We sell garden machines through DIY chains and have nothing for larger family gardens. We need a robotic lawn mower that works inside a boundary wire and charges itself at the dock we already sell.

1. Keep a lawn of up to 2000 m² short, with slopes of up to 35 %.
2. We plan 20,000 a year. Parts and assembly should cost no more than €260 each, without tooling.
3. It runs on an 18 V battery for 75 minutes per charge, drawing 60 W on average.
4. The dock has two sprung fingers, 26 mm apart and 120 mm above the ground. They reach up to 40 mm behind the mower's foremost point and give at most 3 A at 21 V. The dock also drives the boundary wire.
5. No larger than 700 × 480 × 300 mm (length, width, height), to fit the dock's roof, and no heavier than 12.5 kg.
6. The owner sets the cutting height without tools, at least from 25 to 50 mm, in steps of 10 mm or less.
7. Stones and roots must not wreck the cutter. The owner changes the cutting edges with a household screwdriver.
8. It should notice fences and furniture before touching them. It must also register a knock at full speed and survive it.
9. Safety follows EN 50636-2-107, with a stop control on top. The cutter stands still within 2 s of a stop, a lift or a tilt.
10. It can be carried in one hand. The grip takes 110 N.
11. It lives outdoors all season and is cleaned with a hose: IP45. It should go home when it rains.
12. It must be visible from the front after dark.

**Design reasoning**

## What the lawn asks of the drive

I size the drive for the full 12.5 kg on a 35 % slope. The slope takes 123 N × 0.33 = 41 N, and grass, at a guessed rolling coefficient of 0.1, takes another 12 N. Two wheels of 103 mm radius share this: 53 N × 0.103 m / 2 = 2.7 N m each. A bought 42 mm brushless gearmotor gives 3 N m rated and 6 N m peak at 35 rpm, which is 0.38 m/s.

The shaft is 12 mm thick. With the whole weight on one wheel, 52 mm out from the gearmotor's face, it sees 123 N × 52 mm / 170 mm³ = 38 MPa. Two flats carry the torque into the wheel.

The battery is ten 18650 cells, 18 V and 5 Ah, or 90 Wh. At 60 W that lasts 1.5 h. Charging at 3 A takes at least 1.7 h.

## Choices that shape the machine

| Question | Chosen | Rejected | Why it loses |
|---|---|---|---|
| Front support | two casters, 268 mm apart | one in the middle | Level with the cutter, the wheels' footprint would reach 93 mm to each side instead of 157 mm, so it tips sooner on cross slopes |
| Knocks and lifting | whole shell floats on rubber | bumper strip with switches | The strip misses lifting, and its switches need openings in the sealed chassis |
| Cutter | three loose blades on a disc | one rigid bar | A stone's blow would go straight into the motor shaft |
| Height guide | deck on parallel arms | deck on a single hinge | At 132.5 mm length it tips 8.7° at either end of travel, and front and rear of the cut differ by 33 mm |
| Height setting | knob by hand | third gearmotor | The cost aim rules out another drive, bridge and lead for a setting that is rarely changed |

## Two layers against water and knocks

A tub and lid form one sealed room for battery lead, gearmotors and all boards but the lamp's. A silicone seal, squeezed from 4 to 3.2 mm, runs round the rim under 16 screws. Lip seals close the wheel shafts. An O-ring closes the height spindle's passage, and a membrane lets the room breathe.

The shell stands over this room on four EPDM posts, 30 mm high. They give about 10 N/mm together, an estimate. A full-speed knock brings 0.5 × 12.5 kg × (0.38 m/s)² = 0.9 J, which they take in 13 mm; the stops allow 15. Magnets in nose and tail pass over Hall sensors inside the chassis, so sensing needs no hole. The shell also rises 8 mm before it takes the chassis along, which signals a lift.

Two ultrasonic transducers look ahead from pods on the shell's shoulders, each in a silicone boot.

## A cutter that yields

The blade circle is 220 mm. Its guard is 280 mm wide and fits between the wheels, whose inner faces are 296 mm apart. A 50 W motor turns the disc at 2300 rpm, with 0.17 N m rated. Each blade weighs about 2.5 g and pulls 0.0025 kg × (241 rad/s)² × 0.0925 m = 13 N on its shouldered M4 screw. It swings back when it hits something.

The motor sits under a sealed cup and would cook there. It is therefore screwed through metal spacers to an aluminium plate in the disc's draught. For 9 W of loss, the rise is 9 / (0.0075 m² × 55 W/m²K) ≈ 22 K, with 55 as an estimate; the windings get hotter, and their temperature is to be measured.

## Forty millimetres in less than one turn

Two identical arms, 42 mm apart, keep the deck level. The knob turns a four-start screw of 29 mm lead. Over 288° its nut moves 23.2 mm, and the arm's lever makes that 40 mm at the deck. One start of the same pitch would need 3.2 turns, and a dial could not show the setting.

So steep a thread runs back under the deck's weight of about 12 N, with 12 N × 131/76 × 29 mm / 2π ≈ 0.1 N m. Two ball plungers, pressed with at least 6.5 N into 45° notches at 16 mm radius, hold 2 × 6.5 × 0.016 = 0.21 N m. Whether that is enough when the deck drops back from a bump needs a trial.

The upper arm's fork only lies on the nut, so a bump in the ground can lift the deck. If the guard's rim catches a root at peak drive, 116 N reaches the arms. The lower pivots then carry about 145 N each.

## Materials and processes

At 20,000 a year moulds pay for themselves, so nearly everything is moulded.

| Pieces | Material | Process | What it asks of the shape |
|---|---|---|---|
| Shell, cover, pods, caps, knob, stop key | ASA, for sun | injection moulding | drafted walls; slides for side openings |
| Tub, guard, motor cup, hatch, front cover, handle | PP-GF30 | injection moulding | slides only for side holes and the motor seats |
| Lid | PC-ABS | injection moulding | slotted screw holes, as it shrinks differently from the tub |
| Swing arms, disc, drive flanges, charge nose | PA6-GF30 | injection moulding | ribs instead of thick walls |
| Arm brackets, height screw | acetal | injection moulding | no seam on the bracket's stubs; no thread along the screw's parting |
| Wheel and tyre | PP-GF30, TPE | overmoulding | rim drafted both ways |
| Posts, main seal | EPDM, silicone | compression moulding | parted at the foot or underside |
| Blades | stainless 420 | stamped, hardened, ground | flat, 0.6 mm |
| Motor plate, charge contacts | aluminium 5052, brass | stamped | constant thickness |
| Disc hub | aluminium 6061 | turned | bore and pilot in one chucking |
| Caster arms | stainless 304 | bent rod | one 8 mm rod, reaching the wheel from one side |

Both sides share wheels, casters, flanges and arm brackets, which saves moulds.

## Leads that move

The cutter's lead flexes whenever the deck moves. It is 170 mm long, arches into a dome in the tunnel's roof and ends in a sealed plug there. The deck therefore comes off with the lid shut. The shell's leads end in one M8 plug with a slack loop.

## Stopping

The stop key's magnet works two Hall sensors through the lid, one for each channel. Either channel disables all motor bridges and shorts the cutter's windings. An accelerometer on the main board senses tilt. With about 0.001 kg m² turning, a stop in 2 s needs 0.001 × 241 / 2 = 0.12 N m on average.

## Assembly and service

1. Height screw, gearmotors, casters and three boards go into the tub; the lid closes it.
2. The deck is built apart, plugged in, raised from below and slid back onto the nut.
3. Hub, disc, front cover, charge nose, battery, handle and wheels follow.
4. The shell is plugged in and set on its posts last.

Blades come off with one cross-head screw each. The battery lies behind a hatch with four screws.

## Check against the brief

1. **Area and slope:** a torque of 2.7 of 3 N m leaves little for tall or wet grass, whose drag must be measured. Grip on wet grass and coverage are to be tested. The cutter sweeps 0.22 m × 0.38 m/s ≈ 300 m²/h before overlap.
2. **Cost:** not costed; parts and assembly must be priced against the €260 before tooling. The hand-set height and the shared parts serve it.
3. **Battery:** 18 V met; 1.5 h at 60 W when new, and the 75 minutes down to 83% of its capacity. The 60 W itself is to be tested.
4. **Dock:** charging met. Flat contacts 26 mm apart span the 120 mm level, about 29 mm behind the nose. Two coils on the front board pick up the boundary wire; their range is to be tested.
5. **Size and mass:** met, about 610 × 426 × 255 mm and 11 kg.
6. **Height:** met, 20 to 60 mm in 5 mm steps.
7. **Stones and blades:** screwdriver change met; strikes to be tested.
8. **Obstacles:** ultrasonic range and the posts' stiffness to be tested. Surviving a full-speed knock isn't shown, as the 13 mm leaves out the wheels' push until the motors stop; if the shell hits its stops hard, the posts must be stiffer.
9. **Safety:** not yet met, as a foot can reach the blades. The 2 s stop, also after a lift or tilt, is to be tested, as is the guard. Its rim hangs 7 mm below the blades, but it is open to the front, where only about 200 mm of shell keeps feet away. Before release, a comb across the guard's front, for which the front cover must make room, has to let grass in and keep feet out, a child's too; its spacing is to be found by test, and it may flatten some grass before the cut.
10. **Carrying:** strength met, but not yet a safe hold, as the fingers have only about 20 mm between grip and chassis, and 92 mm from side to side. Before any is sold, the grip needs room for a large gloved hand to close round it, or the mower may be dropped; comfort is then to be tested, and the stress in grip and rails worked out again. The model still lacks both this room and the comb with its changed front cover. The grip spans 108 mm between its rails and sees about 7 MPa at 110 N; the rails see about 10 MPa when the mower hangs from it nose down. PP-GF30 breaks at about 70 MPa, which leaves room for notches and summer heat.
11. **IP45:** to be tested. Two rain pins on top sense rain; the drive home is left to the firmware, which is not part of this design. The lid's PC-ABS panel lies in the sun, and needs a UV-stable grade and a weathering test.
12. **Visibility:** a headlamp in the nose faces ahead, but its LEDs are still to be chosen and tried in the dark.

Two more points stay open. At the lowest cut the guard's rim is only 13 mm off the ground, so the deck will ride over bumps often. Each time, the 5 mm cutter lead bends to a radius of about 20 mm. That is 4 times its thickness, where moving leads usually want 7.5 or more, so it must get a wider loop or a more flexible type before release, and its life needs a flex test.

design.py (build123d, millimetres) builds the pieces and their assembly, and ends with product, the parts list, where each made piece names the folder of its shop programs. Part 1 of 4:

FILE: design.py
"""Robotic lawn mower for 2000 m2: a sealed chassis on two drive wheels and two casters, a cutter deck on parallel arms, and a shell that floats on rubber posts.
The origin lies on the ground under the drive axle; the nose points to -x."""

import math
from functools import cache
from itertools import accumulate

from build123d import *


WALL = 3.5
DRAFT = 1.5
SIDES = (-1, 1)
PILOT, CLEAR, BOSS = 3.2, 4.5, 8.6  # for 4.2 thread-forming screws
SMALL_PILOT, SMALL_CLEAR, SMALL_BOSS = 2.3, 3.2, 6.4  # for 2.9 thread-forming screws
TINY_PILOT, TINY_CLEAR, TINY_BOSS = 1.7, 2.5, 5  # for 2.2 thread-forming screws
CUT = Mode.SUBTRACT

# Shell: half outlines (x, y, z) from the nose round the right side. Its creases are left sharp
CHEEK_FOOT = [(-451, 0, 40), (-448, 30, 40), (-438, 58, 40), (-424, 80, 40), (-409, 99, 40), (-372, 147, 40), (-340, 181, 40), (-306, 198, 40), (-265, 201, 40),
              (-195, 200, 40), (-150, 197, 40), (-133, 188, 40), (-125, 168, 40), (-121, 135, 40), (-121, 0, 40)]
CHEEK_SHOULDER = [(-432, 0, 167), (-429, 27, 167), (-420, 52, 167), (-407, 73, 167), (-393, 93, 167), (-358, 140, 168), (-327, 174, 168), (-298, 191, 169),
                  (-260, 195, 169), (-192, 194, 169), (-151, 191, 169), (-137, 183, 169), (-129, 165, 169), (-125, 133, 169), (-125, 0, 169)]
CHEEK_CREASE = [(-425, 0, 175), (-422, 25, 175), (-414, 47, 175), (-402, 67, 175), (-388, 85, 176), (-353, 129, 180), (-322, 160, 183), (-294, 174, 186),
                (-258, 178, 192), (-194, 176, 205), (-160, 172, 212), (-145, 166, 215), (-137, 152, 216), (-134, 126, 216), (-134, 0, 216)]
CHEEK_TOP = [(-378, 0, 206), (-376, 13, 206), (-372, 26, 206), (-365, 39, 207), (-355, 52, 210), (-324, 80, 222), (-294, 98, 229), (-270, 110, 234),
             (-244, 118, 238), (-200, 134, 241), (-176, 138, 242), (-165, 136, 242), (-160, 128, 242), (-158, 108, 242), (-158, 0, 242)]
WAIST = [(-215, 0, 215), (-212, 80, 215), (-196, 134, 215), (-172, 159, 215), (-142, 169, 215), (-104, 167, 215), (-69, 158, 215), (-30, 149, 215),
         (10, 141, 215), (59, 134, 215), (85, 132, 215), (107, 126, 215), (126, 117, 215), (140, 99, 215), (147, 70, 215), (150, 35, 215), (151, 0, 215)]
SHELL_TOP = [(-470, 144, 140), (-410, 181, 176), (-350, 205, 199), (-290, 220, 213), (-230, 229, 220), (-170, 234, 220), (-110, 236, 216), (-50, 235, 211),
             (10, 231, 209), (70, 224, 207), (130, 216, 206), (190, 206, 200)]
SHELL_SPAN = 165
SKIRT_EDGE = [(-404, 0, 70), (-408, 55, 70), (-411, 88, 71), (-406, 112, 73), (-393, 141, 75), (-365, 170, 73), (-334, 196, 73), (-308, 206, 76),
              (-266, 209, 84), (-195, 207, 98), (-150, 204, 106), (-130, 194, 109), (-121, 170, 112), (-118, 135, 113), (-118, 0, 113)]
SKIRT_LEDGE = [(-380, 0, 82), (-383, 50, 82), (-385, 82, 82), (-380, 101, 83), (-368, 122, 85), (-346, 149, 85), (-320, 174, 86), (-299, 186, 89),
               (-263, 191, 95), (-195, 192, 107), (-153, 190, 114), (-139, 183, 116), (-134, 164, 118), (-131, 133, 119), (-131, 0, 119)]
SKIRT_HEEL = [(-185, 194), (-152, 210, 30), (-104, 211, 5)]
HEEL_Z, HEEL_TOP, HEEL_LEAN, HEEL_Y = 50, 77, 14, 175
HEM = [(-480, 61), (-400, 61, 200), (-335, 55, 300), (-170, HEEL_Z, 400), (-120.5, HEEL_Z), (-120, 120, 80), (-103, 169, 70), (-69, 201, 70), (-28, 218, 70),
       (55, 222), (56, 180), (80, 159, 20), (99, 150, 10), (111, 112, 60), (113, 77), (200, 77)]
TAIL_STEP = [(74, 190, 5), (90, 156, 8), (116, 159, 30), (140, 171), (170, 171), (170, 30)]
LABEL_PANEL = [(62, 178, 5), (78, 150, 10), (84, 30)]
TAIL_PROUD, LABEL_PROUD, TAIL_BEVEL = 2.5, 1, 2.5
FENDER_Y = 141  # fenders and wings are moulded with the shell
FENDER_EDGE = [(-78, 0, 205), (-75, 23, 206), (-62, 44, 218), (-32, 54, 230), (2, 52, 231), (32, 45, 231), (47, 35, 231), (51, 16, 231), (51, 0, 231)]
FENDER_CREASE = [(-62, 0, 233), (-60, 18, 234), (-50, 34, 239), (-27, 42, 243), (1, 40, 243), (25, 33, 242), (36, 26, 242), (39, 12, 242), (39, 0, 242)]
FENDER_TOP = [(-100, 192), (-49, 236, 60), (10, 240, 300), (70, 234), (70, 150), (-100, 150)]
WING = [(58, [(124, 70), (125, 84), (142, 84), (146, 81), (147, 70)]), (82, [(119, 70), (121, 98), (152, 96), (160, 88), (161, 70)]),
        (125, [(116, 70), (118, 110), (139, 109), (149, 95), (151, 70)]), (165, [(116, 70), (118, 109), (128, 107), (138, 95), (140, 70)]),
        (178, [(116, 70), (118, 99), (123, 98), (128, 93), (130, 70)])]
WING_FINS = [(134, 60), (142, 59), (150, 60), (158, 63), (166, 68)]  # y, lowest z
NOSE_NOTCH = [(45, 106, 5), (70, 178), (72, 230)]  # y, z
NOTCH_END = -390
WELL = [(-264, 0, 232), (-259, 25, 232), (-241, 47, 232), (-203, 61, 232), (-153, 67, 232), (-89, 67, 232), (-10, 61, 232), (24, 55, 232), (42, 43, 232),
        (47, 22, 232), (47, 0, 232)]
WELL_LIP = 10.5
SEAT_D, SEAT_GAP = 11.5, 0.3

# Top cover: from the nose round the right arm's tip and back along the well
COVER_EDGE = [(-437, 0, 170), (-435, 22, 170), (-427, 43, 172), (-411, 57, 179), (-391, 68, 190), (-363, 86, 203), (-331, 106, 215), (-296, 122, 223),
              (-262, 135, 228), (-220, 151, 231), (-187, 160, 232), (-142, 166, 230), (-104, 164, 228), (-69, 155, 225), (-30, 146, 224), (10, 138, 224),
              (59, 131, 224), (85, 129, 224), (107, 123, 224), (125, 113, 224), (136, 98, 224), (136, 81, 226), (125, 65, 230), (108, 55, 233), (90, 52, 235),
              (62, 55, 237), (-10, 66, 240), (-89, 72, 243), (-153, 72, 243), (-205, 66, 240), (-245, 51, 235), (-264, 27, 232), (-269, 0, 231)]
COVER_CREASE = [(-411, 0, 197), (-410, 17, 197), (-404, 31, 199), (-394, 42, 203), (-380, 52, 208), (-355, 65, 216), (-327, 78, 223), (-293, 92, 231),
                (-259, 105, 237), (-219, 120, 243), (-186, 132, 249), (-141, 140, 254), (-104, 141, 257), (-69, 138, 258), (-30, 132, 257), (10, 123, 256),
                (57, 109, 253), (82, 102, 252), (100, 97, 251), (111, 94, 250), (116, 90, 249), (116, 84, 248), (110, 77, 247), (99, 72, 246), (86, 70, 246),
                (62, 72, 246), (-9, 81, 248), (-89, 87, 249), (-154, 86, 249), (-209, 77, 246), (-253, 59, 241), (-274, 31, 238), (-280, 0, 237)]
COVER_TOP = [(-460, 171, 168), (-400, 199, 195), (-340, 219, 215), (-280, 233, 230), (-220, 240, 241), (-160, 242, 250), (-100, 241, 255), (-40, 240, 256),
             (20, 239, 257), (80, 238, 258), (140, 237, 259), (200, 236, 258)]
COVER_SPAN, COVER_CHIN, COVER_DRAFT = 140, 141, 3
COVER_SEATS = [(-345, 38, 195), (-235, 100, 213), (-90, 112, 217), (75, 92, 211)]
LAMP_Z, LAMP_W, LAMP_H = 158, 56, 16
LAMP_BACK, LAMP_FRONT, LAMP_R = -425, -438, 118

# Ultrasonic pods (the right one)
POD_PLAN = [(-318, 120, 2), (-316, 161, 2), (-287, 165, 12), (-258, 154, 4), (-260, 142, 3)]
POD_WALL, POD_VISOR, POD_SEAM = 2.2, 2.5, -309
POD_TOP, POD_TILT = (-317, 122, 231), 16
POD_EYE, EYE_D, EYE_L = (-316.2, 146, 211), 14, 9
BOOT_D, BOOT_BORE, BOOT_LIP = 16.6, 13.2, 1  # a silicone sleeve, stretched by 6%, keeps each transducer's ringing out of its pod
POD_SEATS = [(-298, 152, 190), (-279, 147, 198)]
POD_LEAD = (-303, 135)

# Shell posts: x, y, turn of the oval foot
POSTS = [(-354, -98, -52), (-354, 98, 52), (78, -113, 30), (78, 113, -30)]
POST_TOP, POST_D, POST_BORE, POST_SCREW, POST_FOOT = 176, 20, 15.6, 16, 6  # foot and top are thick enough to keep the screws' heads when the chassis hangs on them
COLLAR_D, COLLAR_L, COLLAR_HEAD, POST_SCREW_L = 7, POST_FOOT - 0.5, 11, 15  # shoulder screws, which tighten on their shoulders and squeeze the rubber by 0.5
INSERT_D, INSERT_L = 5, 6  # M4 heat-set inserts take the screws that are undone often
# The four posts (65 Shore A) give about 10 N/mm, and take a knock at full speed ahead before a stop is met
SHELL_FLOAT, SHELL_SWAY = (-10, 15), 3  # forward and backward, and sideways at the nose
SHELL_LIFT, SHELL_PIN, SHELL_HEAD, SLOT_H = 8, 5, 11, 14  # the shell only rests on its posts, and rises so far on its screws' shoulders before it takes the chassis along
SLOT_DRAIN = 3
SMALL_MAGNET_D, MAGNET_T = 6, 3  # in the stop key and the handle
GUIDE_PIN, GUIDE_D, GUIDE_Z, TAIL_MAGNET_D = (74, 0), 14.6, 194, 10  # runs in a slot on the lid and carries the tail's magnet
BUMP_MAGNET, BUMP_MAGNET_Z, BUMP_MAGNET_D, BUMP_MAGNET_T, BUMP_BOSS = (-354, 0), 170, 20, 5, 24.5  # its boss stands in a second slot

# Drive wheels, built along z with z = 0 in the middle of the tread and +z outward
WHEEL_R, WHEEL_W, WHEEL_Y = 103, 60, 178
AXLE_Z = WHEEL_R
TREAD_R, TREAD_CROWN, RIM_R = 92.5, 2, 89
LUGS, LUG_ROOT, LUG_TIP, LUG_ROW = 24, 6.4, 2.4, 20
LUG_PHASE = 4
SHAFT_D, SHAFT_FLAT, SHAFT_END, SHAFT_SHOULDER = 12, 4.5, 170.5, 146  # two flats, 9 across
HUB_D, WEB_Z, WHEEL_RIBS = 19, -8, 10
CAP_R, CAP_FACE, CAP_WALL, CAP_POCKET = 84.6, 35, 2.8, 5
CAP_BEAD, CAP_BEAD_Z, CAP_FOOT, CAP_CATCHES = 0.7, 22, 17, 5
CAP_SPOKES = 5
CAP_WIDE = [(28, 5), (50, 11.5, 40), (66, 24, 25), (73, 27), (81, 0, 70)]  # half outlines of the pockets
CAP_NARROW = [(21, 9), (49, 17, 50), (78, 11)]
CAP_BADGE = 12.5

# Height knob and stop key
PANEL_Z = 211
KNOB_X, KNOB_D, KNOB_SKIRT, KNOB_H, KNOB_FLUTES = -186, 54, 58, 20, 5
KNOB_FLUTE = [(22, 7), (28, 12.5), (34, 12.5)]
KNOB_HUB, KNOB_SEAT, KNOB_WEB, KNOB_PILOT, KNOB_BORE, KNOB_CAP = 15, 11, 2.5, 13, 9, 11.4  # its screw lies under a cap
CRUSH_RIBS, CRUSH_D, CRUSH = 6, 1, 0.15  # round ribs on the cap, flattened by so much, take up the mouldings' scatter
KEY_PIN, KEY_PIN_D, KEY_PIN_L, KEY_KNURL, KEY_EYE, KEY_TRAVEL = (-27, 219), 3, 66, 3.2, 3.35, 7
KEY_BELT = [(-38, 29), (-16, 39), (21, 30)]
KEY_TOP = [(-27, 22), (-15, 25), (6, 24)]
KEY_BELT_Z, KEY_TOP_Z, KEY_WALL = 226, 239, 2
KEY_COLLAR_X, KEY_COLLAR_H, KEY_GAP = -22, 7.5, 1.6  # a wall round the key keeps twigs from under its rim; it drains to the front
KEY_SPRING, KEY_MAGNET, KEY_MAGNET_Z, KEY_LUG_Y, KEY_LUG_T = (-4, 0), (9, 0), 216.3, 26.6, 4
KNOB_STEM, KNOB_FLAT, DETENT_R, DETENT_FACE, DETENT_DEEP, DETENT_BALL, NOTCHES = 9.4, 3.7, 16, 0.8, 2.2, 5, 10
DETENTS, PLUNGER_D, PLUNGER_L, PLUNGER_STROKE = [(KNOB_X, side * DETENT_R) for side in SIDES], 6, 7, 1.6
BALL_Z = PANEL_Z + DETENT_FACE + DETENT_DEEP - DETENT_BALL / 2 * math.sqrt(2)
PLUNGER_Z = BALL_Z + DETENT_BALL / 2 - PLUNGER_STROKE + 0.1
STOP_R, STOP_HALF, STOP_H = (8.6, 14.2), 13, 4  # a block on the lid that ends the knob's turn: radii, half angle, height

# Chassis
RIM = [(-380, 50, 14), (-328, 58, 30), (-292, 92, 30), (-255, 100, 40), (-215, 116, 40), (38, 116, 14), (58, 88, 14), (101, 86, 14)]  # centre line of the seal
FLOOR_Z, RIM_Z, LID_Z = 104, 146, 153
TUB_WALL = 4
SEAL_W, SEAL_H, SEAL_SQUEEZE = 3.2, 4, 0.8
LID_SCREWS = [(-388, 26), (-315.5, 81), (-270, 105), (-190, 124), (-118, 124), (-45, 124), (54.5, 106.5), (109, 45)]
LID_SLOT = (6.8, 4.8)  # the lid's holes point at the height screw's sleeve, which centres it: lid and tub shrink and warm differently
LID_PROFILE = [(-400, 168), (-323, 168, 20), (-295, 192, 20), (120, 192), (120, 140), (-400, 140)]
CONSOLE = [(-274, 46, 20), (-240, 72, 30), (52, 72, 12)]
DIAL, DIAL_RING, KEYPAD, KEYPAD_DEEP = (-226, -146, 44), 73, (-130, -48, 40), 0.2
KEYS, KEY_WINDOW = [(-105, -17), (-105, 17), (-75, -17), (-75, 17)], 16
KEY_LAMPS, PIPE_D, PIPE_HEAD = [(-58, -8), (-58, 8)], 3, 4.4
RAIN_PINS, RAIN_PIN_L = [(33, -7), (33, 7)], 16
LID_GROMMET, LID_SOCKET, LID_VENT = (-362, -30), (-362, 30), (10, 94)
LOOM_Y, LOOM_Z, LOOM_RIBS = 84, 121, (-205, -160, -115)  # the front loom lies in notches of these ribs
TUNNEL = [(-238, 42, 2), (-283, 42.5, 4), (-283, 66.5, 4), (-72, 66.5, 12)]
TUNNEL_TOP, TUNNEL_SOCKET = 175, (-88, -40)
DOME, DOME_H, DOME_R, DOME_FILLET = (-126, -80, -8, 30), 12, 8, 2  # in the tunnel's roof, over the cutter's lead: x0, x1, y0, y1
# The lid's sleeve slides over a spigot on the tunnel and squeezes an ISO 3601 O-ring 22 x 2.5 radially by 22%, whatever the lid's height
SPIGOT_D, SPIGOT_STEP, SPIGOT_TOP, SLEEVE_BORE, SLEEVE_STEP = 22.2, 178, 183.5, 26.1, 181.4
FRONT_RIGGER = [(-372, 36), (-378, 84), (-340, 130), (-296, 150), (-280, 146), (-240, 84), (-310, 40)]
REAR_RIGGER = [(37, 100), (52, 136), (84, 127), (104, 106), (100, 72), (48, 72)]
TROUGH_R, TROUGH_Y = 25.7, (27, 112.3)
SEAT_HALF, SEAT_Y, SEAT_SCREW = 30, (109.5, 126), 24
MOTOR_D, MOTOR_L, MOTOR_PCD, MOTOR_PILOT = 42, 92, 35, 22
FLANGE_T, FLANGE_BOSS, FACE_GROOVE = 4, 9.5, 1.5
BAY, BAY_Z = (17, 96, 82), 72
POCKET, POCKET_TOP, POCKET_HOLE = (31, 73, 56), 136, (60, 20)
BATTERY = (38, 102, 70)  # ten IEC 18650 cells
HATCH, HATCH_T, HATCH_PAN, HATCH_FIN = (18, 83.5, 79), 3.5, 60, 49
HATCH_SCREWS = [(25, 72), (77, 70)]
HATCH_FINS = (10, 31, 52)
GASKET, GASKET_T, GASKET_SEAT = (24.5, 79.5, 63), 2, 1.4
HANDLE = [(116, 46, 8), (86, 46, 3), (86, 62, 3), (132, 62, 10)]
HANDLE_Z, HANDLE_WALL, HANDLE_Y = 52, 2.6, 54
RAIL_END, RAIL_T, RAIL_BRACE = 130, 4.6, (102, 103)
# The handle rocks on two pins in the tub's rails: its grip rises against their ends, right over the hand, and its magnet leaves a sensor
HANDLE_PIN, HANDLE_EYE, HANDLE_SWING, HANDLE_MAGNET, HANDLE_SPRING_X, HANDLE_SEAT = (106, 62), 3.25, 16, (91, HANDLE_Y), 119, 77.6
HANDLE_MAGNET_TOP, STAKE_D, STAKE_BORE, STAKE_T = BAY_Z - 0.8, 8.2, 4.6, 0.5  # a hot tool turns a collar over the magnet's rim
FRONT_COVER = [(-378, 62, 8), (-340, 70, 20), (-318, 82, 30), (-282, 84, 30), (-258, 101, 6), (-225, 101)]
FRONT_Z, FRONT_END, FRONT_WALL = 76, -243, 3
FRONT_PADS = [(-376, -312, 60, 66), (-316, -256, 29, 71)]
FRONT_SCREWS = [(-365, 36), (-259, 83)]
NOSE_PROFILE = [(-322, 63), (-384, 63), (-403, 104), (-419.4, 104), (-419.4, 107), (-401, 107), (-382, 66), (-322, 66)]
NOSE_PLAN = [(-422, 24), (-405, 24), (-403, 47), (-384, 30), (-323, 30, 12)]
NOSE_SCREW, CONTACT, CONTACT_Z = (-337, 20), (-409, 13), 131
NOSE_TOWER, NOSE_WALL = (-418.2, -400.4, 22.5), 2.8  # backs the contacts
CONTACT_T, CONTACT_W, CONTACT_H, CONTACT_REACH, CONTACT_HEEL, CONTACT_BEND = 0.8, 12, 24, 10, 5, 1.2

# Boards: x0, x1, half width, underside, screws
MAIN_BOARD, MAIN_Z, MAIN_SCREWS = (-62, 54, 76), 150, [(-56, 70), (48, 52)]
FRONT_BOARD, FRONT_BOARD_Z, FRONT_BOARD_SCREWS = (-370, -306, 40), 138, [(-364, 34), (-312, 34)]
KEY_BOARD, KEY_BOARD_Z, KEY_BOARD_SCREWS = (-132, 24, 32), 201.9, [(-126, 26), (-90, 26), (-50, 26), (18, 26)]
LIFT_BOARD, LIFT_SCREWS, LIFT_SENSOR, LIFT_PLUG, LIFT_BOSS = (-6.75, 6.75, 20), [(0, 16.5)], (3.5, -9), (0, 4), 4  # one over the handle's magnet, one under the tail's
BOARD_T = 1.6
MAIN_PLUGS = {"battery": (42, 24), "left motor": (-10, -68), "right motor": (-10, 68), "cutter": (-55, 0), "thermistor": (-56, -13), "front": (-55, 32),
              "keypad": (49, -30), "tail": (49, -8), "handle": (49, 5)}
FRONT_PLUGS = {"main": (-313, 0), "left": (-356, -17), "right": (-356, 17)}
PIEZO_PINS = {"left": -3.75, "right": 4}  # the outer pins of a JST XH 4-way and a JST PH 5-way plug, from their middles
KEY_PLUGS = {"main": (-30, 0), "rain": (16, -14)}

# Casters
CASTER, TRAIL, CASTER_R, CASTER_W = (-297, 134), 22, 41, 56
ROD_D, ROD_BEND, ROD_KNEE, ROD_SIDE, ROD_TOP = 8, 10, 90, 36, 155
TOWER_Z, CASTER_HUB = 110, 17
WASHER_T, PIN_D, BUSH_D, BUSH_FLANGE, END_PLAY = 1.6, 3, 10, 1, 0.8
ROD_TIP, ROD_TAP = CASTER_HUB + BUSH_FLANGE + END_PLAY / 2, 12

# Cutter deck, drawn at its highest setting
CUT_HIGH, CUT_LOW, HEIGHT_STEPS = 60, 20, 9
DISC_X, DISC_R, DISC_PCD, DISC_PHASE = -131, 93, 24, 30
BLADE_CIRCLE, BLADE_L, BLADE_W, BLADE_T, BLADE_REACH, BLADE_HOLE, BLADE_BEVEL, BLADE_CORNER = 220, 35, 18, 0.6, 26, 6.3, 20, 0.5
BLADE_R = BLADE_CIRCLE / 2 - BLADE_REACH
BLADE_SHOULDER, BLADE_NECK = 6, 1.2
DISC_Z, DISC_DISH = CUT_HIGH + BLADE_NECK, 7
HUB_Z = DISC_Z + DISC_DISH + WALL
HUB_FLANGE, HUB_T, HUB_BODY, HUB_H, HUB_PILOT, HUB_NOSE, HUB_SET, HUB_DRILL = 34, 5, 18, 12.5, 14, 5.5, 8.5, 7.8
GUARD_R, GUARD_RIM, GUARD_Z, GUARD_ROOF, GUARD_LIP = 140, 14, 53, 85, 70
GUARD_STEP = (-70, -64, 2.5)  # the roof drops toward the rear: from x, to x, by
GUARD_FRONT = [(-238, 88), (-216, 118), (-212, 150)]
GUARD_CUTOUT = (-33, 24, 73)  # clears the motor troughs: x, y, floor
CUTTER_D, CUTTER_L, CUTTER_PCD, CUTTER_PILOT, CUTTER_SHAFT, CUTTER_FLAT = 50, 56, 32, 16, 8, 3.5
# The motor is screwed metal to metal, through spacers, to a plate in the disc's draught: 9 W of loss warm it by about 22 K
PLATE_D, PLATE_T, PLATE_BORE, SPACER_D = 100, 1.5, 20, 8
CUP_D, CUP_TOP, CUP_SCREW, CUP_EAR, CUP_SEAL, CUP_GROMMET = 59, 151, 38, 9, 3.2, (12, 0)

# Parallel arms, and the screw under the knob. The upper arm's fork only lies on the nut's trunnions, so the ground can lift the deck from any setting to above the highest
PIVOT_X, PIVOT_Z, ARM_Y, ARM_W, ARM_GAP = -262, 96, 56, 8, 42
DECK_RISE = (CUT_HIGH - CUT_LOW) / 2
ARM_L = math.hypot(DISC_X - PIVOT_X, DECK_RISE)
ARM_TILT = math.degrees(math.asin(DECK_RISE / ARM_L))
STUB_D, EYE_OD, CROSSBAR = 10, 16, (33, 53)
BRACKET_FOOT, BRACKET_SCREW, BRACKET_SCREW_Y = 12, 13, 36.5
BRACKET_Y = ARM_Y - ARM_W / 2 - 0.4
KNOB_TURN, LEAD, STARTS = (HEIGHT_STEPS - 1) * 360 / NOTCHES, 29, 4  # 5 mm of cutting height for each notch
THREAD_D, THREAD_FLANK, THREAD_PLAY, THREAD_FLAT, THREAD_RIDGES = 24, 30, 0.15, 7.2, 5
SPINDLE_D, SPINDLE_NECK, SPINDLE_BORE, SPINDLE_Z = 19, 16, 13, 114
CLIP_GROOVE, CLIP_D, CLIP_T = 12, 23, 1.3  # DIN 6799: the screw, and with it the deck, hangs on the tub by this clip
NUT, NUT_H, TRUNNION_D, FORK_T = [(-14.5, 5), (-6.5, 14.5), (6.5, 14.5), (14.5, 5)], 13, 4.5, 3.4
NUT_REACH = KNOB_X - PIVOT_X
NUT_Z = PIVOT_Z + ARM_GAP + NUT_REACH * math.tan(math.radians(ARM_TILT)) - TRUNNION_D / 2 / math.cos(math.radians(ARM_TILT))
FORK_Y = NUT[1][1] + 0.3 + FORK_T / 2
FORK_TIP, FORK_SHIFT = NUT_REACH + 5, 7  # the deck goes in so far forward, and is slid back onto the trunnions
TRUNNION_Y, TRACK_Y, TRACK_Z = 24.4, (20.4, 25, 28), 118  # their ends run in two channels that hang from the tunnel's roof

# Springs: wire, outer diameter, active coils, free and fitted length
HANDLE_RETURN = (0.7, 8, 8, 31, HANDLE_SEAT - HANDLE_Z - HANDLE_WALL)
KEY_RETURN = (0.8, 9.6, 8, 36, KEY_TOP_Z - KEY_WALL - PANEL_Z)

# Leads and plugs
LEAD_D, BATTERY_PLUG = 5, (12, 7, 9)
SOCKET_FACE, SOCKET_TAIL, PLUG_REACH, PLUG_D, PLUG_TURN, PLUG_ARM = 3, 12, 6.5, 12.5, 19, 24  # IEC 61076-2-104 M8
MOTOR_SOCKET_D, MOTOR_SOCKET_L, MOTOR_PLUG_D, MOTOR_PLUG_L, MOTOR_PLUG_NOSE = 12, 12, 11.5, 26, 9  # the cutter's plug passes the cup's 12 mm hole


# ---------------------------------------------------------------- drafted features


def slope(degrees):
    return math.tan(math.radians(degrees))


def polar(r, degrees, x=0.0, y=0.0):
    return x + r * math.cos(math.radians(degrees)), y + r * math.sin(math.radians(degrees))


def both(points):
    """Each place, on the left and on the right."""
    return [(p[0], side * p[1], *p[2:]) for p in points for side in SIDES]


def whole(half):
    """A closed outline from its half on +y."""
    return [*half, *((p[0], -p[1], *p[2:]) for p in reversed(half) if p[1])]


def whole_profile(half):
    """An end profile (y, z) from its half on +y."""
    return [*half, *((-p[0], *p[1:]) for p in reversed(half))]


def rect(x0, x1, y0, y1):
    return [(x0, y0), (x0, y1), (x1, y1), (x1, y0)]


def sector(inner, outer, start, end):
    return [polar(inner, start), polar(outer, start), polar(outer, (start + end) / 2), polar(outer, end), polar(inner, end)]


def corners_of(points, r=0.0, inset=0.0, z=0.0):
    """The corners of a polygon at height z, moved in by inset: a point each, or three of an arc of radius r or of the point's own third value."""
    flat = [Vector(p[0], p[1], z) for p in points]
    turn = math.copysign(1, sum(a.cross(b).Z for a, b in zip(flat, flat[1:] + flat[:1])))
    corners = []
    for k, p in enumerate(flat):
        a, b = (p - flat[k - 1]).normalized(), (flat[(k + 1) % len(flat)] - p).normalized()
        na, nb = (Vector(-t.Y, t.X) * turn for t in (a, b))
        tip = p + (na + nb) * (inset / (1 + na.dot(nb)))
        size = points[k][2] if len(points[k]) > 2 else r
        if not size:
            corners.append([tip])
            continue
        size = max(size - inset * math.copysign(1, a.cross(b).Z * turn), 0.4)
        half = math.acos(a.dot(b)) / 2
        run = size * math.tan(half)
        corners.append([tip - a * run, tip + (b - a).normalized() * size * (1 / math.cos(half) - 1), tip + b * run])
    return corners


def outline(points, r=0.0, inset=0.0, z=0.0):
    corners, edges = corners_of(points, r, inset, z), []
    for here, ahead in zip(corners, corners[1:] + corners[:1]):
        if len(here) == 3:
            edges.append(Edge.make_three_point_arc(*here))
        edges.append(Edge.make_line(here[-1], ahead[0]))
    return Wire(edges)


def pad(points, r, z0, z1, inset=0.0, draft=DRAFT):
    """A drafted block that narrows from z0 toward z1; with a negative draft it widens."""
    return Solid.make_loft([outline(points, r, inset, z0), outline(points, r, inset + abs(z1 - z0) * slope(draft), z1)], ruled=True)


def peg(at, d, z0, z1, draft=1.0):
    """A boss or core pin of diameter d at z0 that narrows toward z1."""
    plane = Plane((at[0], at[1], z0), x_dir=(1, 0, 0), z_dir=(0, 0, z1 - z0))
    if not draft:
        return Solid.make_cylinder(d / 2, abs(z1 - z0), plane)
    return Solid.make_cone(d / 2, d / 2 - abs(z1 - z0) * slope(draft), abs(z1 - z0), plane)


def pilot(at, z0, z1, d=PILOT):
    """A cored hole for a thread-forming screw that enters at z0, with its lead-in."""
    way = math.copysign(1, z1 - z0)
    return peg(at, d, z0, z1, 0).fuse(peg(at, d + 1.2, z0 - way * 0.1, z0 + way * 0.6, 45))


def screw_boss(at, z0, z1):
    """A boss that hangs from a wall above, with its end at z0 and its pilot hole cored up to the wall."""
    return peg(at, BOSS - 0.8, z0, z1, -0.7).cut(peg(at, PILOT + 0.15, z0, z1, 0.6), peg(at, PILOT + 1.2, z0 - 0.1, z0 + 0.6, 45))


def slotted_hole(at, toward, z0, z1):
    """A slot for a lid screw that points at a place."""
    length, width = LID_SLOT
    turn = math.degrees(math.atan2(toward[1] - at[1], toward[0] - at[0]))
    return Pos(*at, 0) * Rot(0, 0, turn) * pad(rect(-length / 2, length / 2, -width / 2, width / 2), width / 2 - 0.2, z0, z1, draft=0)


def cross_hole(at, d, y0, y1):
    """A hole along y through a place (x, z)."""
    return Solid.make_cylinder(d / 2, y1 - y0, Plane((at[0], y0, at[1]), z_dir=(0, 1, 0)))


def rib(a, b, z0, z1, thick=2.0, draft=0.6):
    """A rib from a to b, rooted at z0."""
    a, b = Vector(*a[:2]), Vector(*b[:2])
    side = Vector(a.Y - b.Y, b.X - a.X).normalized() * thick / 2
    return pad([(p.X, p.Y) for p in (a - side, b - side, b + side, a + side)], 0, z0, z1, draft=draft)


def across(profile, y0, y1, r=0.0, inset=0.0):
    """A side profile (x, z) drawn from y0 to y1."""
    return Solid.extrude(Plane.XZ.offset(-y0) * Face(outline(profile, r, inset)), (0, y1 - y0, 0))


def along(profile, x0, x1, r=0.0, inset=0.0):
    """An end profile (y, z) drawn from x0 to x1."""
    return Solid.extrude(Plane.YZ.offset(x0) * Face(outline(profile, r, inset)), (x1 - x0, 0, 0))


def turned(profile, r=0.0, inset=0.0):
    """A half section (radius, z) revolved about z."""
    return Solid.revolve(Plane.XZ * Face(outline(profile, r, inset)), 360, Axis.Z)


def pair(solid):
    return [solid, solid.mirror(Plane.XZ)]


def one(shape):
    return max(shape.solids(), key=lambda s: s.volume)


# ---------------------------------------------------------------- sculpted skins


def inward(line, inset, drop=0.0, z=None, draft=0.0):
    """A half outline (x, y, z) moved in and down; with z it is carried along its draft to that level."""
    loop = [(line[1][0], -line[1][1]), *line, (line[-2][0], -line[-2][1])]
    moved = []
    for before, p, after in zip(loop, line, loop[2:]):
        way = (Vector(p[0] - before[0], p[1] - before[1]).normalized() + Vector(after[0] - p[0], after[1] - p[1]).normalized()).normalized()
        step = inset + (0 if z is None else (z - p[2]) * slope(draft))
        moved.append((p[0] + way.Y * step, p[1] - way.X * step, p[2] - drop if z is None else z))
    return moved


def skin(lines):
    """A symmetric body whose faces run straight from each crease line to the next; the first and last lines are level."""
    steps = [sum(math.dist(line[k], line[k + 1]) for line in lines) / len(lines) for k in range(len(lines[0]) - 1)]
    knots = [0, *accumulate(steps)]
    rails = []
    for line in lines:
        ends = [Vector(0, math.dist(line[0], line[1]) / steps[0]), Vector(0, -math.dist(line[-2], line[-1]) / steps[-1])]
        right = Edge.make_spline([Vector(p) for p in line], ends, parameters=knots, scale=False)
        left = Edge.make_spline([Vector(x, -y, z) for x, y, z in line[::-1]], ends[::-1], parameters=[knots[-1] - k for k in knots[::-1]], scale=False)
        rails.append((right, left))
    bands = [Face.make_surface_from_curves(a, b) for low, high in zip(rails, rails[1:]) for a, b in zip(low, high)]
    return Solid(Shell([Face(Wire(rails[0])), *bands, Face(Wire(rails[-1]))])).fix()


def crown(rows, span, drop=0.0, reach=230, floor=20):
    """All that lies under a cambered top. Rows: x, height on the centre line, height at y = span."""
    sections = []
    for x, middle, side in rows:
        edge = (side - middle) * (reach / span) ** 2
        a, b = Vector(x, -reach, middle + edge - drop), Vector(x, reach, middle + edge - drop)
        arch = Edge.make_bezier(a, (x, 0, middle - edge - drop), b)
        sections.append(Wire([arch, *Wire.make_polygon([b, (x, reach, floor), (x, -reach, floor), a], close=False).edges()]))
    return Solid.make_loft(sections)


# ---------------------------------------------------------------- shell and cover


def waist(inset):
    return skin([inward(WAIST, inset, z=z, draft=DRAFT) for z in (35, 260)])


def wing(inset):
    sections = []
    for k, (y, profile) in enumerate(WING):
        tip = k == len(WING) - 1
        corners = [tuple(c[0]) for c in corners_of(profile, 0, inset * (0.6 if tip else 1))]
        sections.append(Wire.make_polygon([(x, y + tip * ((100 - z) * slope(4) - inset), z) for x, z, _ in corners]))
    return Solid.make_loft(sections, ruled=True)


@cache
def shell_body(inset=0.0):
    """The shell as one solid; with inset, the room inside it."""
    cheeks = skin([inward(CHEEK_FOOT, inset), inward(CHEEK_SHOULDER, inset, 0.35 * inset), inward(CHEEK_CREASE, 0.6 * inset, 0.8 * inset),
                   inward(CHEEK_TOP, 0.5 * inset, 0.85 * inset), inward(CHEEK_TOP, 0.5 * inset, z=262)])
    top = crown(SHELL_TOP, SHELL_SPAN, 1.03 * inset)
    skirt = skin([inward(SKIRT_EDGE, inset, z=42, draft=3), inward(SKIRT_EDGE, inset, 0.6 * inset), inward(SKIRT_LEDGE, 0.5 * inset, 0.85 * inset),
                  inward(SKIRT_LEDGE, 0.5 * inset, z=125)])
    heel_plan = whole(SKIRT_HEEL)
    heel = Solid.make_loft([outline(heel_plan, 0, inset, 44),
                            outline([(x - HEEL_LEAN * (x > -120), y - math.copysign(2, y), *r) for x, y, *r in heel_plan], 0, inset, HEEL_TOP - inset)], ruled=True)
    step = waist(inset - TAIL_PROUD) & along(whole_profile(TAIL_STEP), 58, 200, inset=inset)
    fender = skin([inward(FENDER_EDGE, inset, z=160, draft=2), inward(FENDER_EDGE, inset, 0.4 * inset), inward(FENDER_CREASE, 0.6 * inset, 0.8 * inset),
                   inward(FENDER_CREASE, 0.6 * inset, z=250)])
    fender = Pos(0, FENDER_Y, 0) * one(fender & across(FENDER_TOP, -90, 90, inset=inset))
    body = one(cheeks.fuse(waist(inset)) & top)
    for part in (skirt, heel, one(step), *pair(fender), *pair(wing(inset))):
        body = one(body.fuse(part))
    return body


def under_hem():
    """All that lies under the hem and in the wheel arches, less the room of the heels."""
    heels = pair(pad(rect(-125, SKIRT_HEEL[-1][0] + 2, HEEL_Y, 280), 0, HEEL_Z, 175, draft=-0.6))
    return one(across([*HEM, (HEM[-1][0], 0), (HEM[0][0], 0)], -270, 270).cut(*heels))


def nose_notch(inset=0.0):
    return one(along(whole_profile(NOSE_NOTCH), -470, NOTCH_END + 5, inset=inset) & pad(rect(-480, NOTCH_END, -90, 90), 0, 100, 240, inset + 2.5, -2))


def well(inset, draft=-4):
    return skin([inward(WELL, inset, z=z, draft=draft) for z in (190, 265)])


def shell_seats():
    return both(COVER_SEATS + POD_SEATS)


def tail_bevel():
    """What the bevel takes off the edge between the shell's top and its tail."""
    edge = []
    for x, y, _ in inward(WAIST, 0, z=212, draft=DRAFT):
        (x0, *low), (x1, *high) = next(rows for rows in zip(SHELL_TOP, SHELL_TOP[1:]) if rows[1][0] > x)
        middle, side = (a + (b - a) * (x - x0) / (x1 - x0) for a, b in zip(low, high))
        edge.append((x, y, middle + (side - middle) * (y / SHELL_SPAN) ** 2))
    kept = skin([inward(edge, -3, z=190), inward(edge, -3, TAIL_BEVEL + 3), inward(edge, TAIL_BEVEL + 2, -2), inward(edge, TAIL_BEVEL + 2, z=260)])
    return one(pad(rect(62, 170, -150, 150), 0, 195, 240, draft=-30) - kept)


@cache
def shell_outside():
    """The shell's outside with its openings and screw seats."""
    with BuildPart() as body:
        add(shell_body())
        add(one(waist(-TAIL_PROUD - LABEL_PROUD) & along(whole_profile(LABEL_PANEL), 120, 200)))
        add([nose_notch(), well(0), tail_bevel()], mode=CUT)
        add([peg(p, SEAT_D, p[2], 260, -2) for p in shell_seats()], mode=CUT)
        add([peg(p, CLEAR, p[2] - 6, p[2] + 1, 0) for p in shell_seats()], mode=CUT)
        add([peg(p, 7, 170, 230, -2) for p in both([POD_LEAD])], mode=CUT)
    return body.part


def post_boss(at):
    """A boss for an insert, with four ribs; their ends rest on a post."""
    ribs = [rib(polar(3, turn, *at[:2]), polar(POST_D / 2 - 2, turn, *at[:2]), POST_TOP, 240, 1.6, -0.5) for turn in (45, 135, 225, 315)]
    return peg(at, BOSS + 1, POST_TOP, 240, -0.5).fuse(*ribs).cut(peg(at, INSERT_D, POST_TOP, POST_TOP + INSERT_L + 1, 0), peg(at, INSERT_D - 0.1, POST_TOP, 240, 0.5))


@cache
def shell_room():
    """The room under the shell, less the lip of the well, seats and bosses."""
    with BuildPart() as room:
        add(shell_body(WALL))
        add(one(well(-WALL, -4) - crown(SHELL_TOP, SHELL_SPAN, WELL_LIP)), mode=CUT)
        add([peg(p, SEAT_D + 4.6, p[2] - 2.5, 260, -2) for p in shell_seats()], mode=CUT)
        add([post_boss(p) for p in POSTS], mode=CUT)
        spine = rib(GUIDE_PIN, (160, 0), GUIDE_Z + SLOT_H - 1, 240, 2, -0.6)
        seat = peg(GUIDE_PIN, TAIL_MAGNET_D + 0.2, GUIDE_Z, GUIDE_Z + MAGNET_T, 0)
        add(peg(GUIDE_PIN, GUIDE_D, GUIDE_Z, 240, -0.6).fuse(spine) - seat - peg(GUIDE_PIN, TAIL_MAGNET_D - 1, GUIDE_Z, 240, 0.6), mode=CUT)
        seat = peg(BUMP_MAGNET, BUMP_MAGNET_D + 0.2, BUMP_MAGNET_Z, BUMP_MAGNET_Z + BUMP_MAGNET_T, 0)
        add(peg(BUMP_MAGNET, BUMP_BOSS, BUMP_MAGNET_Z, 230, -0.6) - seat - peg(BUMP_MAGNET, BUMP_MAGNET_D - 1, BUMP_MAGNET_Z, 230, 0.6), mode=CUT)
    return room.part


def wing_fins():
    """The combs under both wings."""
    fins, inside = [], wing(WALL / 2)
    for y, low in WING_FINS:
        blade = rib((110, y), (160, y), 115, low, 2.2, 0.5)
        back = 147 - (y - 125) * 0.3
        fins += pair(one(blade & inside.fuse(across([(118, 77), (back, 77), (127, low), (119.5, low)], y - 3, y + 3))  & across([(110, 120), (160, 120),
            (160, 78), (back, 77), (127, low), (119.5, low), (118, 77), (110, 78)], y - 4, y + 4)))
    return fins


def make_shell():
    with BuildPart() as shell:
        add(shell_outside())
        add(shell_room(), mode=CUT)
        add(under_hem(), mode=CUT)
        add(wing_fins())
    return shell.part


@cache
def cover_body(inset=0.0):
    sides = skin([inward(COVER_EDGE, inset, z=COVER_CHIN - 6 - inset, draft=COVER_DRAFT), inward(COVER_EDGE, inset, 0.4 * inset),
                  inward(COVER_CREASE, 0.45 * inset, 0.9 * inset), inward(COVER_CREASE, 0.45 * inset, z=275)])
    return one(sides & crown(COVER_TOP, COVER_SPAN, inset))


@cache
def under_cover():
    """All that lies below the cover's rim."""
    seat = Pos(0, 0, SEAT_GAP) * shell_body() - nose_notch(0.4)
    return one(seat.fuse(pad(rect(-500, 220, -260, 260), 0, COVER_CHIN, 10, draft=0)))


def lamp_plane():
    return Plane((LAMP_BACK, 0, LAMP_Z), x_dir=(0, -1, 0), z_dir=(-1, 0, 0))


def lamp_outline():
    return whole_profile([(LAMP_W / 2, LAMP_H / 2), (LAMP_W / 2 - 3, -LAMP_H / 2)])


def lamp_window():
    return lamp_plane() * pad(lamp_outline(), 3, 0, 40, -0.05, draft=0)


def make_lamp_lens():
    deep = LAMP_BACK - LAMP_FRONT
    with BuildPart() as lens:
        add(pad(lamp_outline(), 3, 0, deep + 1, draft=0.5))
        with Locations((0, 0, deep - LAMP_R)):
            Cylinder(LAMP_R, 40, rotation=(90, 0, 0), mode=Mode.INTERSECT)
        add(pad(lamp_outline(), 3, 0, deep, 1.8, 1) & Pos(0, 0, deep - LAMP_R) * Solid.make_cylinder(LAMP_R - 2, 40, Plane.XZ.offset(-20)), mode=CUT)
    return lens.part


def cover_bosses():
    return [screw_boss(p, p[2], 262) for p in both(COVER_SEATS)]


def make_top_cover():
    with BuildPart() as cover:
        add(cover_body())
        add(cover_body(WALL), mode=CUT)
        add(under_cover(), mode=CUT)
        add([one(boss & cover_body(WALL / 2)) for boss in cover_bosses()])
        add(lamp_window(), mode=CUT)
    return cover.part


def pod_lid(drop=0.0):
    return Plane(Vector(POD_TOP) - (0, 0, drop), z_dir=(0, slope(POD_TILT), 1))


def pod_body(inset=0.0):
    """The right pod as one solid; with inset, the room inside it."""
    return pad(POD_PLAN, 0, 182, 240, inset, draft=2).split(pod_lid(inset), Keep.BOTTOM)

@cache
def shoulder():
    """What lies under the right pod's rim."""
    return one(Pos(0, 0, SEAT_GAP) * shell_body() & pad(rect(-345, -232, 95, 190), 0, 150, 250, draft=0))


def pod_bosses():
    return [one(screw_boss(p, p[2], 240) & pod_body(1)) for p in POD_SEATS]


def pod_eye():
    return Plane(POD_EYE, x_dir=(0, 1, 0), z_dir=(1, 0, 0))


def pod_outside():
    """The right pod with its visor and the seam behind it."""
    (x0, y0, _), (x1, y1, _) = POD_PLAN[:2]
    with BuildPart() as pod:
        add(pod_body())
        visor = pad([(x0 - POD_VISOR, y0 + 1.6), (x1 - POD_VISOR, y1 - 1.6), (x1 + 3, y1 - 1.6), (x0 + 3, y0 + 1.6)], 1, 205, 240, draft=2)
        add(visor.split(pod_lid(), Keep.BOTTOM).split(pod_lid(2), Keep.TOP))
        add(pad(rect(POD_SEAM - 0.4, POD_SEAM + 0.4, 110, 170), 0, 200, 240, draft=0).split(pod_lid(0.4), Keep.TOP), mode=CUT)
    return pod.part


@cache
def make_pod_right():
    with BuildPart() as pod:
        add(pod_outside())
        add(pod_body(POD_WALL), mode=CUT)
        add(shoulder(), mode=CUT)
        add(pod_bosses())
        add(pod_eye() * peg((0, 0), BOOT_D - 0.1, -3, 4.2, 0), mode=CUT)
    return pod.part


def make_pod_left():
    with BuildPart() as pod:
        add(make_pod_right().mirror(Plane.XZ))
    return pod.part


def make_transducer_boot():
    """The transducer's face lies on z = 0, and its back on the lip."""
    with BuildPart() as boot:
        with BuildSketch(Plane.XZ):
            bore, back = BOOT_BORE / 2, EYE_L + BOOT_LIP
            Polygon((bore, 0), (BOOT_D / 2, 0), (BOOT_D / 2, back - 0.6), (BOOT_D / 2 - 0.5, back), (bore - 1.2, back), (bore - 1.2, EYE_L), (bore, EYE_L), align=None)
        revolve(axis=Axis.Z)
    return boot.part


def make_shell_post():
    high = POST_TOP - RIM_Z
    with BuildPart() as post:
        with BuildSketch():
            SlotCenterToCenter(2 * POST_SCREW, COLLAR_HEAD + 2)
            Circle(POST_D / 2 + 2.5)
            with GridLocations(2 * POST_SCREW, 0, 2, 1):
                Circle(COLLAR_D / 2 - 0.1, mode=CUT)
        extrude(amount=POST_FOOT, taper=2)
        add(peg((0, 0), POST_D + 0.5, 0, high, 1.5))
        fillet(post.faces().sort_by(Axis.Z)[-1].edges(), 1.5)
        add(peg((0, 0), POST_BORE + 0.5, 0, high - POST_FOOT, 1.5), mode=CUT)
        Hole(SHELL_PIN / 2 + 0.15)
        add(peg((0, 0), SHELL_PIN + 1.3, high - POST_FOOT - 0.1, high - POST_FOOT + 0.5, 45), mode=CUT)
    return post.part


# ---------------------------------------------------------------- knob and stop key


def knob_body(inset=0.0):
    """The knob above its skirt; with inset, the room inside it."""
    r = KNOB_D / 2
    body = turned([(0, -inset), (r - inset, -inset), (r - 0.6 - inset, KNOB_H - 4 - inset * 0.4), (r - 5 - inset * 0.4, KNOB_H - inset), (0, KNOB_H + 0.5 - inset)])
    flute = pad(whole(KNOB_FLUTE), 1.5, -5 if inset else 2.5, KNOB_H + 2, -inset, -2)
    flutes = [Rot(0, 0, k * 360 / KNOB_FLUTES) * flute for k in range(KNOB_FLUTES)]
    return one(body.cut(*flutes))


def make_height_knob():
    with BuildPart() as knob:
        add(knob_body())
        add(peg((0, 0), KNOB_SKIRT, 0, 2.5))
        add(knob_body(2.2), mode=CUT)
        with PolarLocations(0, KNOB_FLUTES):
            add(pad([(7, 0), (26, 11), (26, -11)], 0, KNOB_H + 1.5, KNOB_H - 0.9, draft=40), mode=CUT)
        add(turned([(DETENT_R - 1.1, DETENT_FACE), (DETENT_R + 1.1, DETENT_FACE), (DETENT_R + 1.3, KNOB_H - 1.7), (DETENT_R - 1.3, KNOB_H - 1.7)]))
        first, last = STOP_HALF, 360 - KNOB_TURN - STOP_HALF
        add(pad(sector(KNOB_HUB / 2 - 1, DETENT_R, first, last), 0, 1.5, KNOB_H - 1.5, draft=-0.6))
        add(peg(polar(sum(STOP_R) / 2, (first + last) / 2), 4.6, 1.5, KNOB_H - 3.4, 0.6), mode=CUT)
        with PolarLocations(DETENT_R, NOTCHES, start_angle=90):
            add(along([(-DETENT_DEEP - 1, DETENT_FACE - 1), (DETENT_DEEP + 1, DETENT_FACE - 1), (0, DETENT_FACE + DETENT_DEEP)], -2, 2), mode=CUT)
        add(peg((0, 0), KNOB_HUB, -5, KNOB_H - 1.5, -1))
        add(rib(polar(KNOB_SKIRT / 2 - 4.5, -KNOB_TURN / 2), polar(KNOB_SKIRT / 2 - 0.7, -KNOB_TURN / 2), 2.6, 2, 1.2, 10),
            mode=CUT)  # the index that the dial is read by
        add([Rot(0, 0, 90) * d_section(KNOB_STEM + 0.4, KNOB_FLAT + 0.2, -5, KNOB_SEAT, 0.6), peg((0, 0), KNOB_STEM + 1.4, -5, -4.2, 45)], mode=CUT)
        add([peg((0, 0), CLEAR, KNOB_SEAT, KNOB_H, 0), peg((0, 0), KNOB_BORE, KNOB_H - 3.4, KNOB_H, 0), peg((0, 0), KNOB_BORE, KNOB_H - 3.4, KNOB_SEAT + KNOB_WEB, 2)], mode=CUT)
        add(peg((0, 0), KNOB_CAP + 0.4, KNOB_H - 0.7, KNOB_H + 1, -3), mode=CUT)
    return knob.part


def make_knob_cap():
    """Its rim lies on z = 0."""
    with BuildPart() as cap:
        with BuildSketch(Plane.XZ):
            r, plug = KNOB_CAP / 2, KNOB_BORE / 2 + 0.02
            Polygon((0, 1.2), (r - 0.4, 1.2), (r, 0.8), (r, 0), (plug, 0), (plug, -2), (plug - 0.3, -2.6), (plug - 1.1, -2.6), (plug - 1.2, 0), (0, 0), align=None)
        revolve(axis=Axis.Z)
        with PolarLocations(KNOB_BORE / 2 + CRUSH - CRUSH_D / 2, CRUSH_RIBS, start_angle=30):
            add(peg((0, 0), CRUSH_D, 0, -2))
    return cap.part


def key_body(inset=0.0):
    belt, top = whole(KEY_BELT), whole(KEY_TOP)
    return Solid.make_loft([outline(belt, 3, inset - 0.6, PANEL_Z - 2), outline(belt, 3, inset, KEY_BELT_Z - 0.4 * inset),
                            outline(top, 3, 0.4 * inset, KEY_TOP_Z - inset)], ruled=True)


def key_rim():
    """What lies under the key's rim, which rises to the rear by the key's stroke."""
    front, rear = KEY_BELT[0][0] - 0.5, KEY_BELT[-1][0] + 0.5
    rise = (rear - KEY_PIN[0]) * slope(KEY_TRAVEL)
    return across([(front - 40, PANEL_Z), (front + 2, PANEL_Z), (rear - 2, PANEL_Z + rise), (rear + 40, PANEL_Z + rise), (rear + 40, 150), (front - 40, 150)], -80, 80)


def key_axle(d):
    return cross_hole(KEY_PIN, d, -50, 50)


def key_collar():
    belt, top = whole(KEY_BELT), PANEL_Z + KEY_COLLAR_H
    wall = pad(belt, 3, PANEL_Z - 1, top, -KEY_GAP - 2.4, 3) - pad(belt, 3, PANEL_Z - 1, top, -KEY_GAP, -1)
    return wall & pad(oblong(KEY_COLLAR_X, 40, 60), 0, PANEL_Z - 1, top, draft=10)


def make_stop_key():
    with BuildPart() as key:
        add(key_body())
        add(pair(rib((-25, 20.6), (4, 22), KEY_TOP_Z - 0.5, KEY_TOP_Z + 1.2, 2.4, 20)))
        add(pad(whole([(11, 14), (18, 11)]), 0, KEY_TOP_Z, KEY_BELT_Z + 2, draft=10) - Pos(0, 0, -0.9) * key_body(), mode=CUT)
        add(key_body(KEY_WALL), mode=CUT)
        add(pair(one(pad(rect(KEY_PIN[0] - 3.2, KEY_PIN[0] + 3.2, KEY_LUG_Y + KEY_LUG_T / 2 + 0.3, 40), 0, PANEL_Z - 1, KEY_TOP_Z, draft=-0.5) & key_body(1))))
        add(key_rim(), mode=CUT)
        add(peg(KEY_SPRING, 7.6, KEY_TOP_Z - 1, KEY_TOP_Z - 8) - peg(KEY_SPRING, 4.6, KEY_TOP_Z - 8, KEY_TOP_Z - KEY_WALL))
        seat = [peg(KEY_MAGNET, SMALL_MAGNET_D + 0.1, KEY_MAGNET_Z, KEY_MAGNET_Z + MAGNET_T, 0), peg(KEY_MAGNET, 5.2, KEY_MAGNET_Z, KEY_BELT_Z + 4)]
        add(one(peg(KEY_MAGNET, 8.6, KEY_MAGNET_Z, KEY_TOP_Z, -0.6) & key_body(1)) - seat[0] - seat[1])
        add(key_axle(KEY_EYE), mode=CUT)
    return key.part


# ---------------------------------------------------------------- drive wheels


def lug(z0, z1):
    """A tread lug on +x that narrows from z0 toward z1."""
    return pad([(TREAD_R - 1.5, -LUG_ROOT / 2 - 0.3), (WHEEL_R, -LUG_TIP / 2), (WHEEL_R, LUG_TIP / 2), (TREAD_R - 1.5, LUG_ROOT / 2 + 0.3)], 0, z0, z1, draft=0.6)


def make_tyre():
    half, row, lean = WHEEL_W / 2, LUG_ROW / 2, slope(1)
    with BuildPart() as tyre:
        with BuildSketch(Plane.XZ):
            side = [(TREAD_R + TREAD_CROWN - row * lean, row), (TREAD_R, row + 0.6), (TREAD_R - (half - row) * lean, half), (RIM_R - half * lean, half)]
            Polygon((TREAD_R + TREAD_CROWN, 0), *side, (RIM_R, 0), *((r, -z) for r, z in side[::-1]), align=None)
        revolve(axis=Axis.Z)
        with PolarLocations(0, LUGS, start_angle=180 / LUGS):
            add([lug(row - 1, half), lug(1 - row, -half)])
        with PolarLocations(0, LUGS):
            add(lug(0, row + 1).fuse(lug(0, -row - 1)))
    return tyre.part


def d_section(d, flat, z0, z1, draft=0.0, flats=1):
    """A round with a flat that faces +x, or with two flats."""
    return one(peg((0, 0), d, z0, z1, draft) & pad(rect(-d if flats == 1 else -flat, flat, -d, d), 0, z0, z1, draft=draft))


def catch_windows():
    """The room under each catch for the cap, open through the web."""
    window = pad(rect(CAP_R - 5, CAP_R + 1, -6, 6), 0, CAP_BEAD_Z + 0.5, -WHEEL_W / 2 - 1, draft=-0.7)
    return [Rot(0, 0, 9 + k * 360 / CAP_CATCHES) * window for k in range(CAP_CATCHES)]


def make_drive_wheel():
    half, lean, bore = WHEEL_W / 2, slope(1), CAP_R + 0.9
    hub_in, hub_out = SHAFT_SHOULDER - WHEEL_Y, WEB_Z + WALL
    with BuildPart() as wheel:
        with BuildSketch(Plane.XZ):
            Polygon((RIM_R, 0), (RIM_R - half * lean, half), (bore + 0.6, half), (bore + 0.1, half - 1), (bore - 0.4, hub_out), (0, hub_out), (0, hub_in),
                    (HUB_D / 2, hub_in), (HUB_D / 2 + 0.4, WEB_Z),
                    (bore - 0.4, WEB_Z), (bore, -half), (RIM_R - half * lean, -half), align=None)
        revolve(axis=Axis.Z)
        with PolarLocations(0, WHEEL_RIBS):
            add(rib((HUB_D / 2 - 1, 0), (bore + 1, 0), WEB_Z + 0.5, -half + 3, 2.6))
        with PolarLocations(0, WHEEL_RIBS, start_angle=180 / WHEEL_RIBS):
            add(rib((20, 0), (bore + 1, 0), hub_out - 0.5, CAP_FOOT, 2.6))
        with PolarLocations(0, CAP_CATCHES, start_angle=9):
            add(across([(bore + 1, CAP_BEAD_Z), (CAP_R + 0.1, CAP_BEAD_Z), (CAP_R + 0.1, CAP_BEAD_Z + 1.5), (bore + 0.2, CAP_BEAD_Z + 4), (bore + 1, CAP_BEAD_Z + 4)], -4, 4))
        add(catch_windows(), mode=CUT)
        add([d_section(SHAFT_D + 0.1, SHAFT_FLAT + 0.05, SHAFT_END - WHEEL_Y, hub_in, flats=2), peg((0, 0), SHAFT_D + 1.3, hub_in - 0.1, hub_in + 0.7, 45)], mode=CUT)
        add(peg((0, 0), 5.5, WEB_Z - 1, 0, 0), mode=CUT)
    return wheel.part


def cap_body(inset=0.0):
    if inset:
        body = turned([(0, CAP_FOOT - 2), (CAP_R + 0.3 - inset, CAP_FOOT - 2), (CAP_R - 0.1 - inset, CAP_FACE - 2 - inset), (30, CAP_FACE - inset), (0, CAP_FACE - inset)])
    else:
        body = turned([(0, CAP_FOOT), (CAP_R - 0.3, CAP_FOOT), (CAP_R + CAP_BEAD, CAP_BEAD_Z - 1.4), (CAP_R + CAP_BEAD, CAP_BEAD_Z), (CAP_R, CAP_BEAD_Z),
                       (CAP_R - 0.2, CAP_FACE - 2.6),
                       (CAP_R - 1, CAP_FACE - 1.4), (CAP_R - 2.6, CAP_FACE - 1.4), (CAP_R - 3.4, CAP_FACE - 2), (30, CAP_FACE), (CAP_BADGE + 1.6, CAP_FACE),
                       (CAP_BADGE + 1.2, CAP_FACE - 0.8),
                       (CAP_BADGE + 0.4, CAP_FACE - 0.8), (CAP_BADGE, CAP_FACE), (0, CAP_FACE)])
    pockets = []
    for turn, half_outline, deep in ((180 / CAP_SPOKES, CAP_WIDE, CAP_POCKET + 0.5), (0, CAP_NARROW, CAP_POCKET)):
        pocket = pad(whole(half_outline), 0, CAP_FACE + 0.5, CAP_FACE - deep - inset, -inset * 1.15, draft=32)
        pockets += [Rot(0, 0, turn + k * 360 / CAP_SPOKES) * pocket for k in range(CAP_SPOKES)]
    return one(body.cut(*pockets))


def make_wheel_cap():
    with BuildPart() as cap:
        add(cap_body())
        add(cap_body(CAP_WALL), mode=CUT)
    return cap.part


# ---------------------------------------------------------------- chassis


def oblong(x0, x1, half):
    return rect(x0, x1, -half, half)


def trough(inset):
    r = TROUGH_R - inset
    section = [(-r - 0.3, FLOOR_Z + 6 + inset), (-r, AXLE_Z - r, r - 0.5), (r, AXLE_Z - r, r - 0.5), (r + 0.3, FLOOR_Z + 6 + inset)]
    return one(across(section, 0, 130) & pad(rect(-40, 40, *TROUGH_Y), 0, 120, 70, inset, 1))


def motor_seat():
    """The square block on the right side that takes a gearmotor and its flange."""
    face = Plane((0, 0, AXLE_Z), x_dir=(1, 0, 0), z_dir=(0, 1, 0))
    square, (back, front) = oblong(-SEAT_HALF, SEAT_HALF, SEAT_HALF), SEAT_Y
    corners = [(a * SEAT_SCREW, b * SEAT_SCREW) for a in SIDES for b in SIDES]
    hollow = pad(square, 6, front, back + 4.2, 2.4, 1).cut(peg((0, 0), MOTOR_D + 7, front, back, -1), *(peg(p, BOSS, front, back, -1) for p in corners))
    block = pad(square, 6, front, back - 2, draft=-1).cut(hollow, *(pilot(p, front, back + 3) for p in corners))
    return one(face * block - pad(oblong(-45, 45, back), 0, FLOOR_Z, 60, draft=-DRAFT))


def motor_bore():
    return Plane((0, 0, AXLE_Z), x_dir=(1, 0, 0), z_dir=(0, 1, 0)) * peg((0, 0), MOTOR_D + 0.3, SEAT_Y[0] - 3, SEAT_Y[1], -0.5)


def tunnel(outset):
    """The hollow under the tub in which the deck swings."""
    return pad(whole(TUNNEL), 0, FLOOR_Z - 1, TUNNEL_TOP - WALL + outset, -outset, 1)


def lead_dome(outset):
    """Headroom for the arch of the cutter's lead, also when the ground lifts the deck above its highest setting."""
    roof = TUNNEL_TOP - WALL
    dome = pad(rect(*DOME), DOME_R, roof - 1, roof + DOME_H + outset, -outset)
    return dome.fillet(DOME_FILLET + outset, dome.faces().sort_by(Axis.Z)[-1].edges())


def pocket(outset):
    return pad(oblong(*POCKET), 4, BAY_Z - 1, POCKET_TOP + outset, -outset, 1)


def battery_ribs(z0, z1):
    """Ribs that centre the battery, rooted at z0."""
    x, (length, width, _) = sum(POCKET[:2]) / 2, BATTERY
    ends = [((x, side * (width / 2 + 0.2)), (x, side * (POCKET[2] + 0.5))) for side in SIDES]
    flanks = [((x + way * (length / 2 + 0.2), y), (x + way * (length / 2 + 3), y)) for way in SIDES for y in (-32, 32)]
    return [rib(a, b, z0, z1, 2.4) for a, b in ends + flanks]


def post_screws():
    return [polar(way * POST_SCREW, turn, x, y) for x, y, turn in POSTS for way in SIDES]


def bracket_screws(x):
    return both([(x + way * BRACKET_SCREW, BRACKET_SCREW_Y) for way in SIDES])
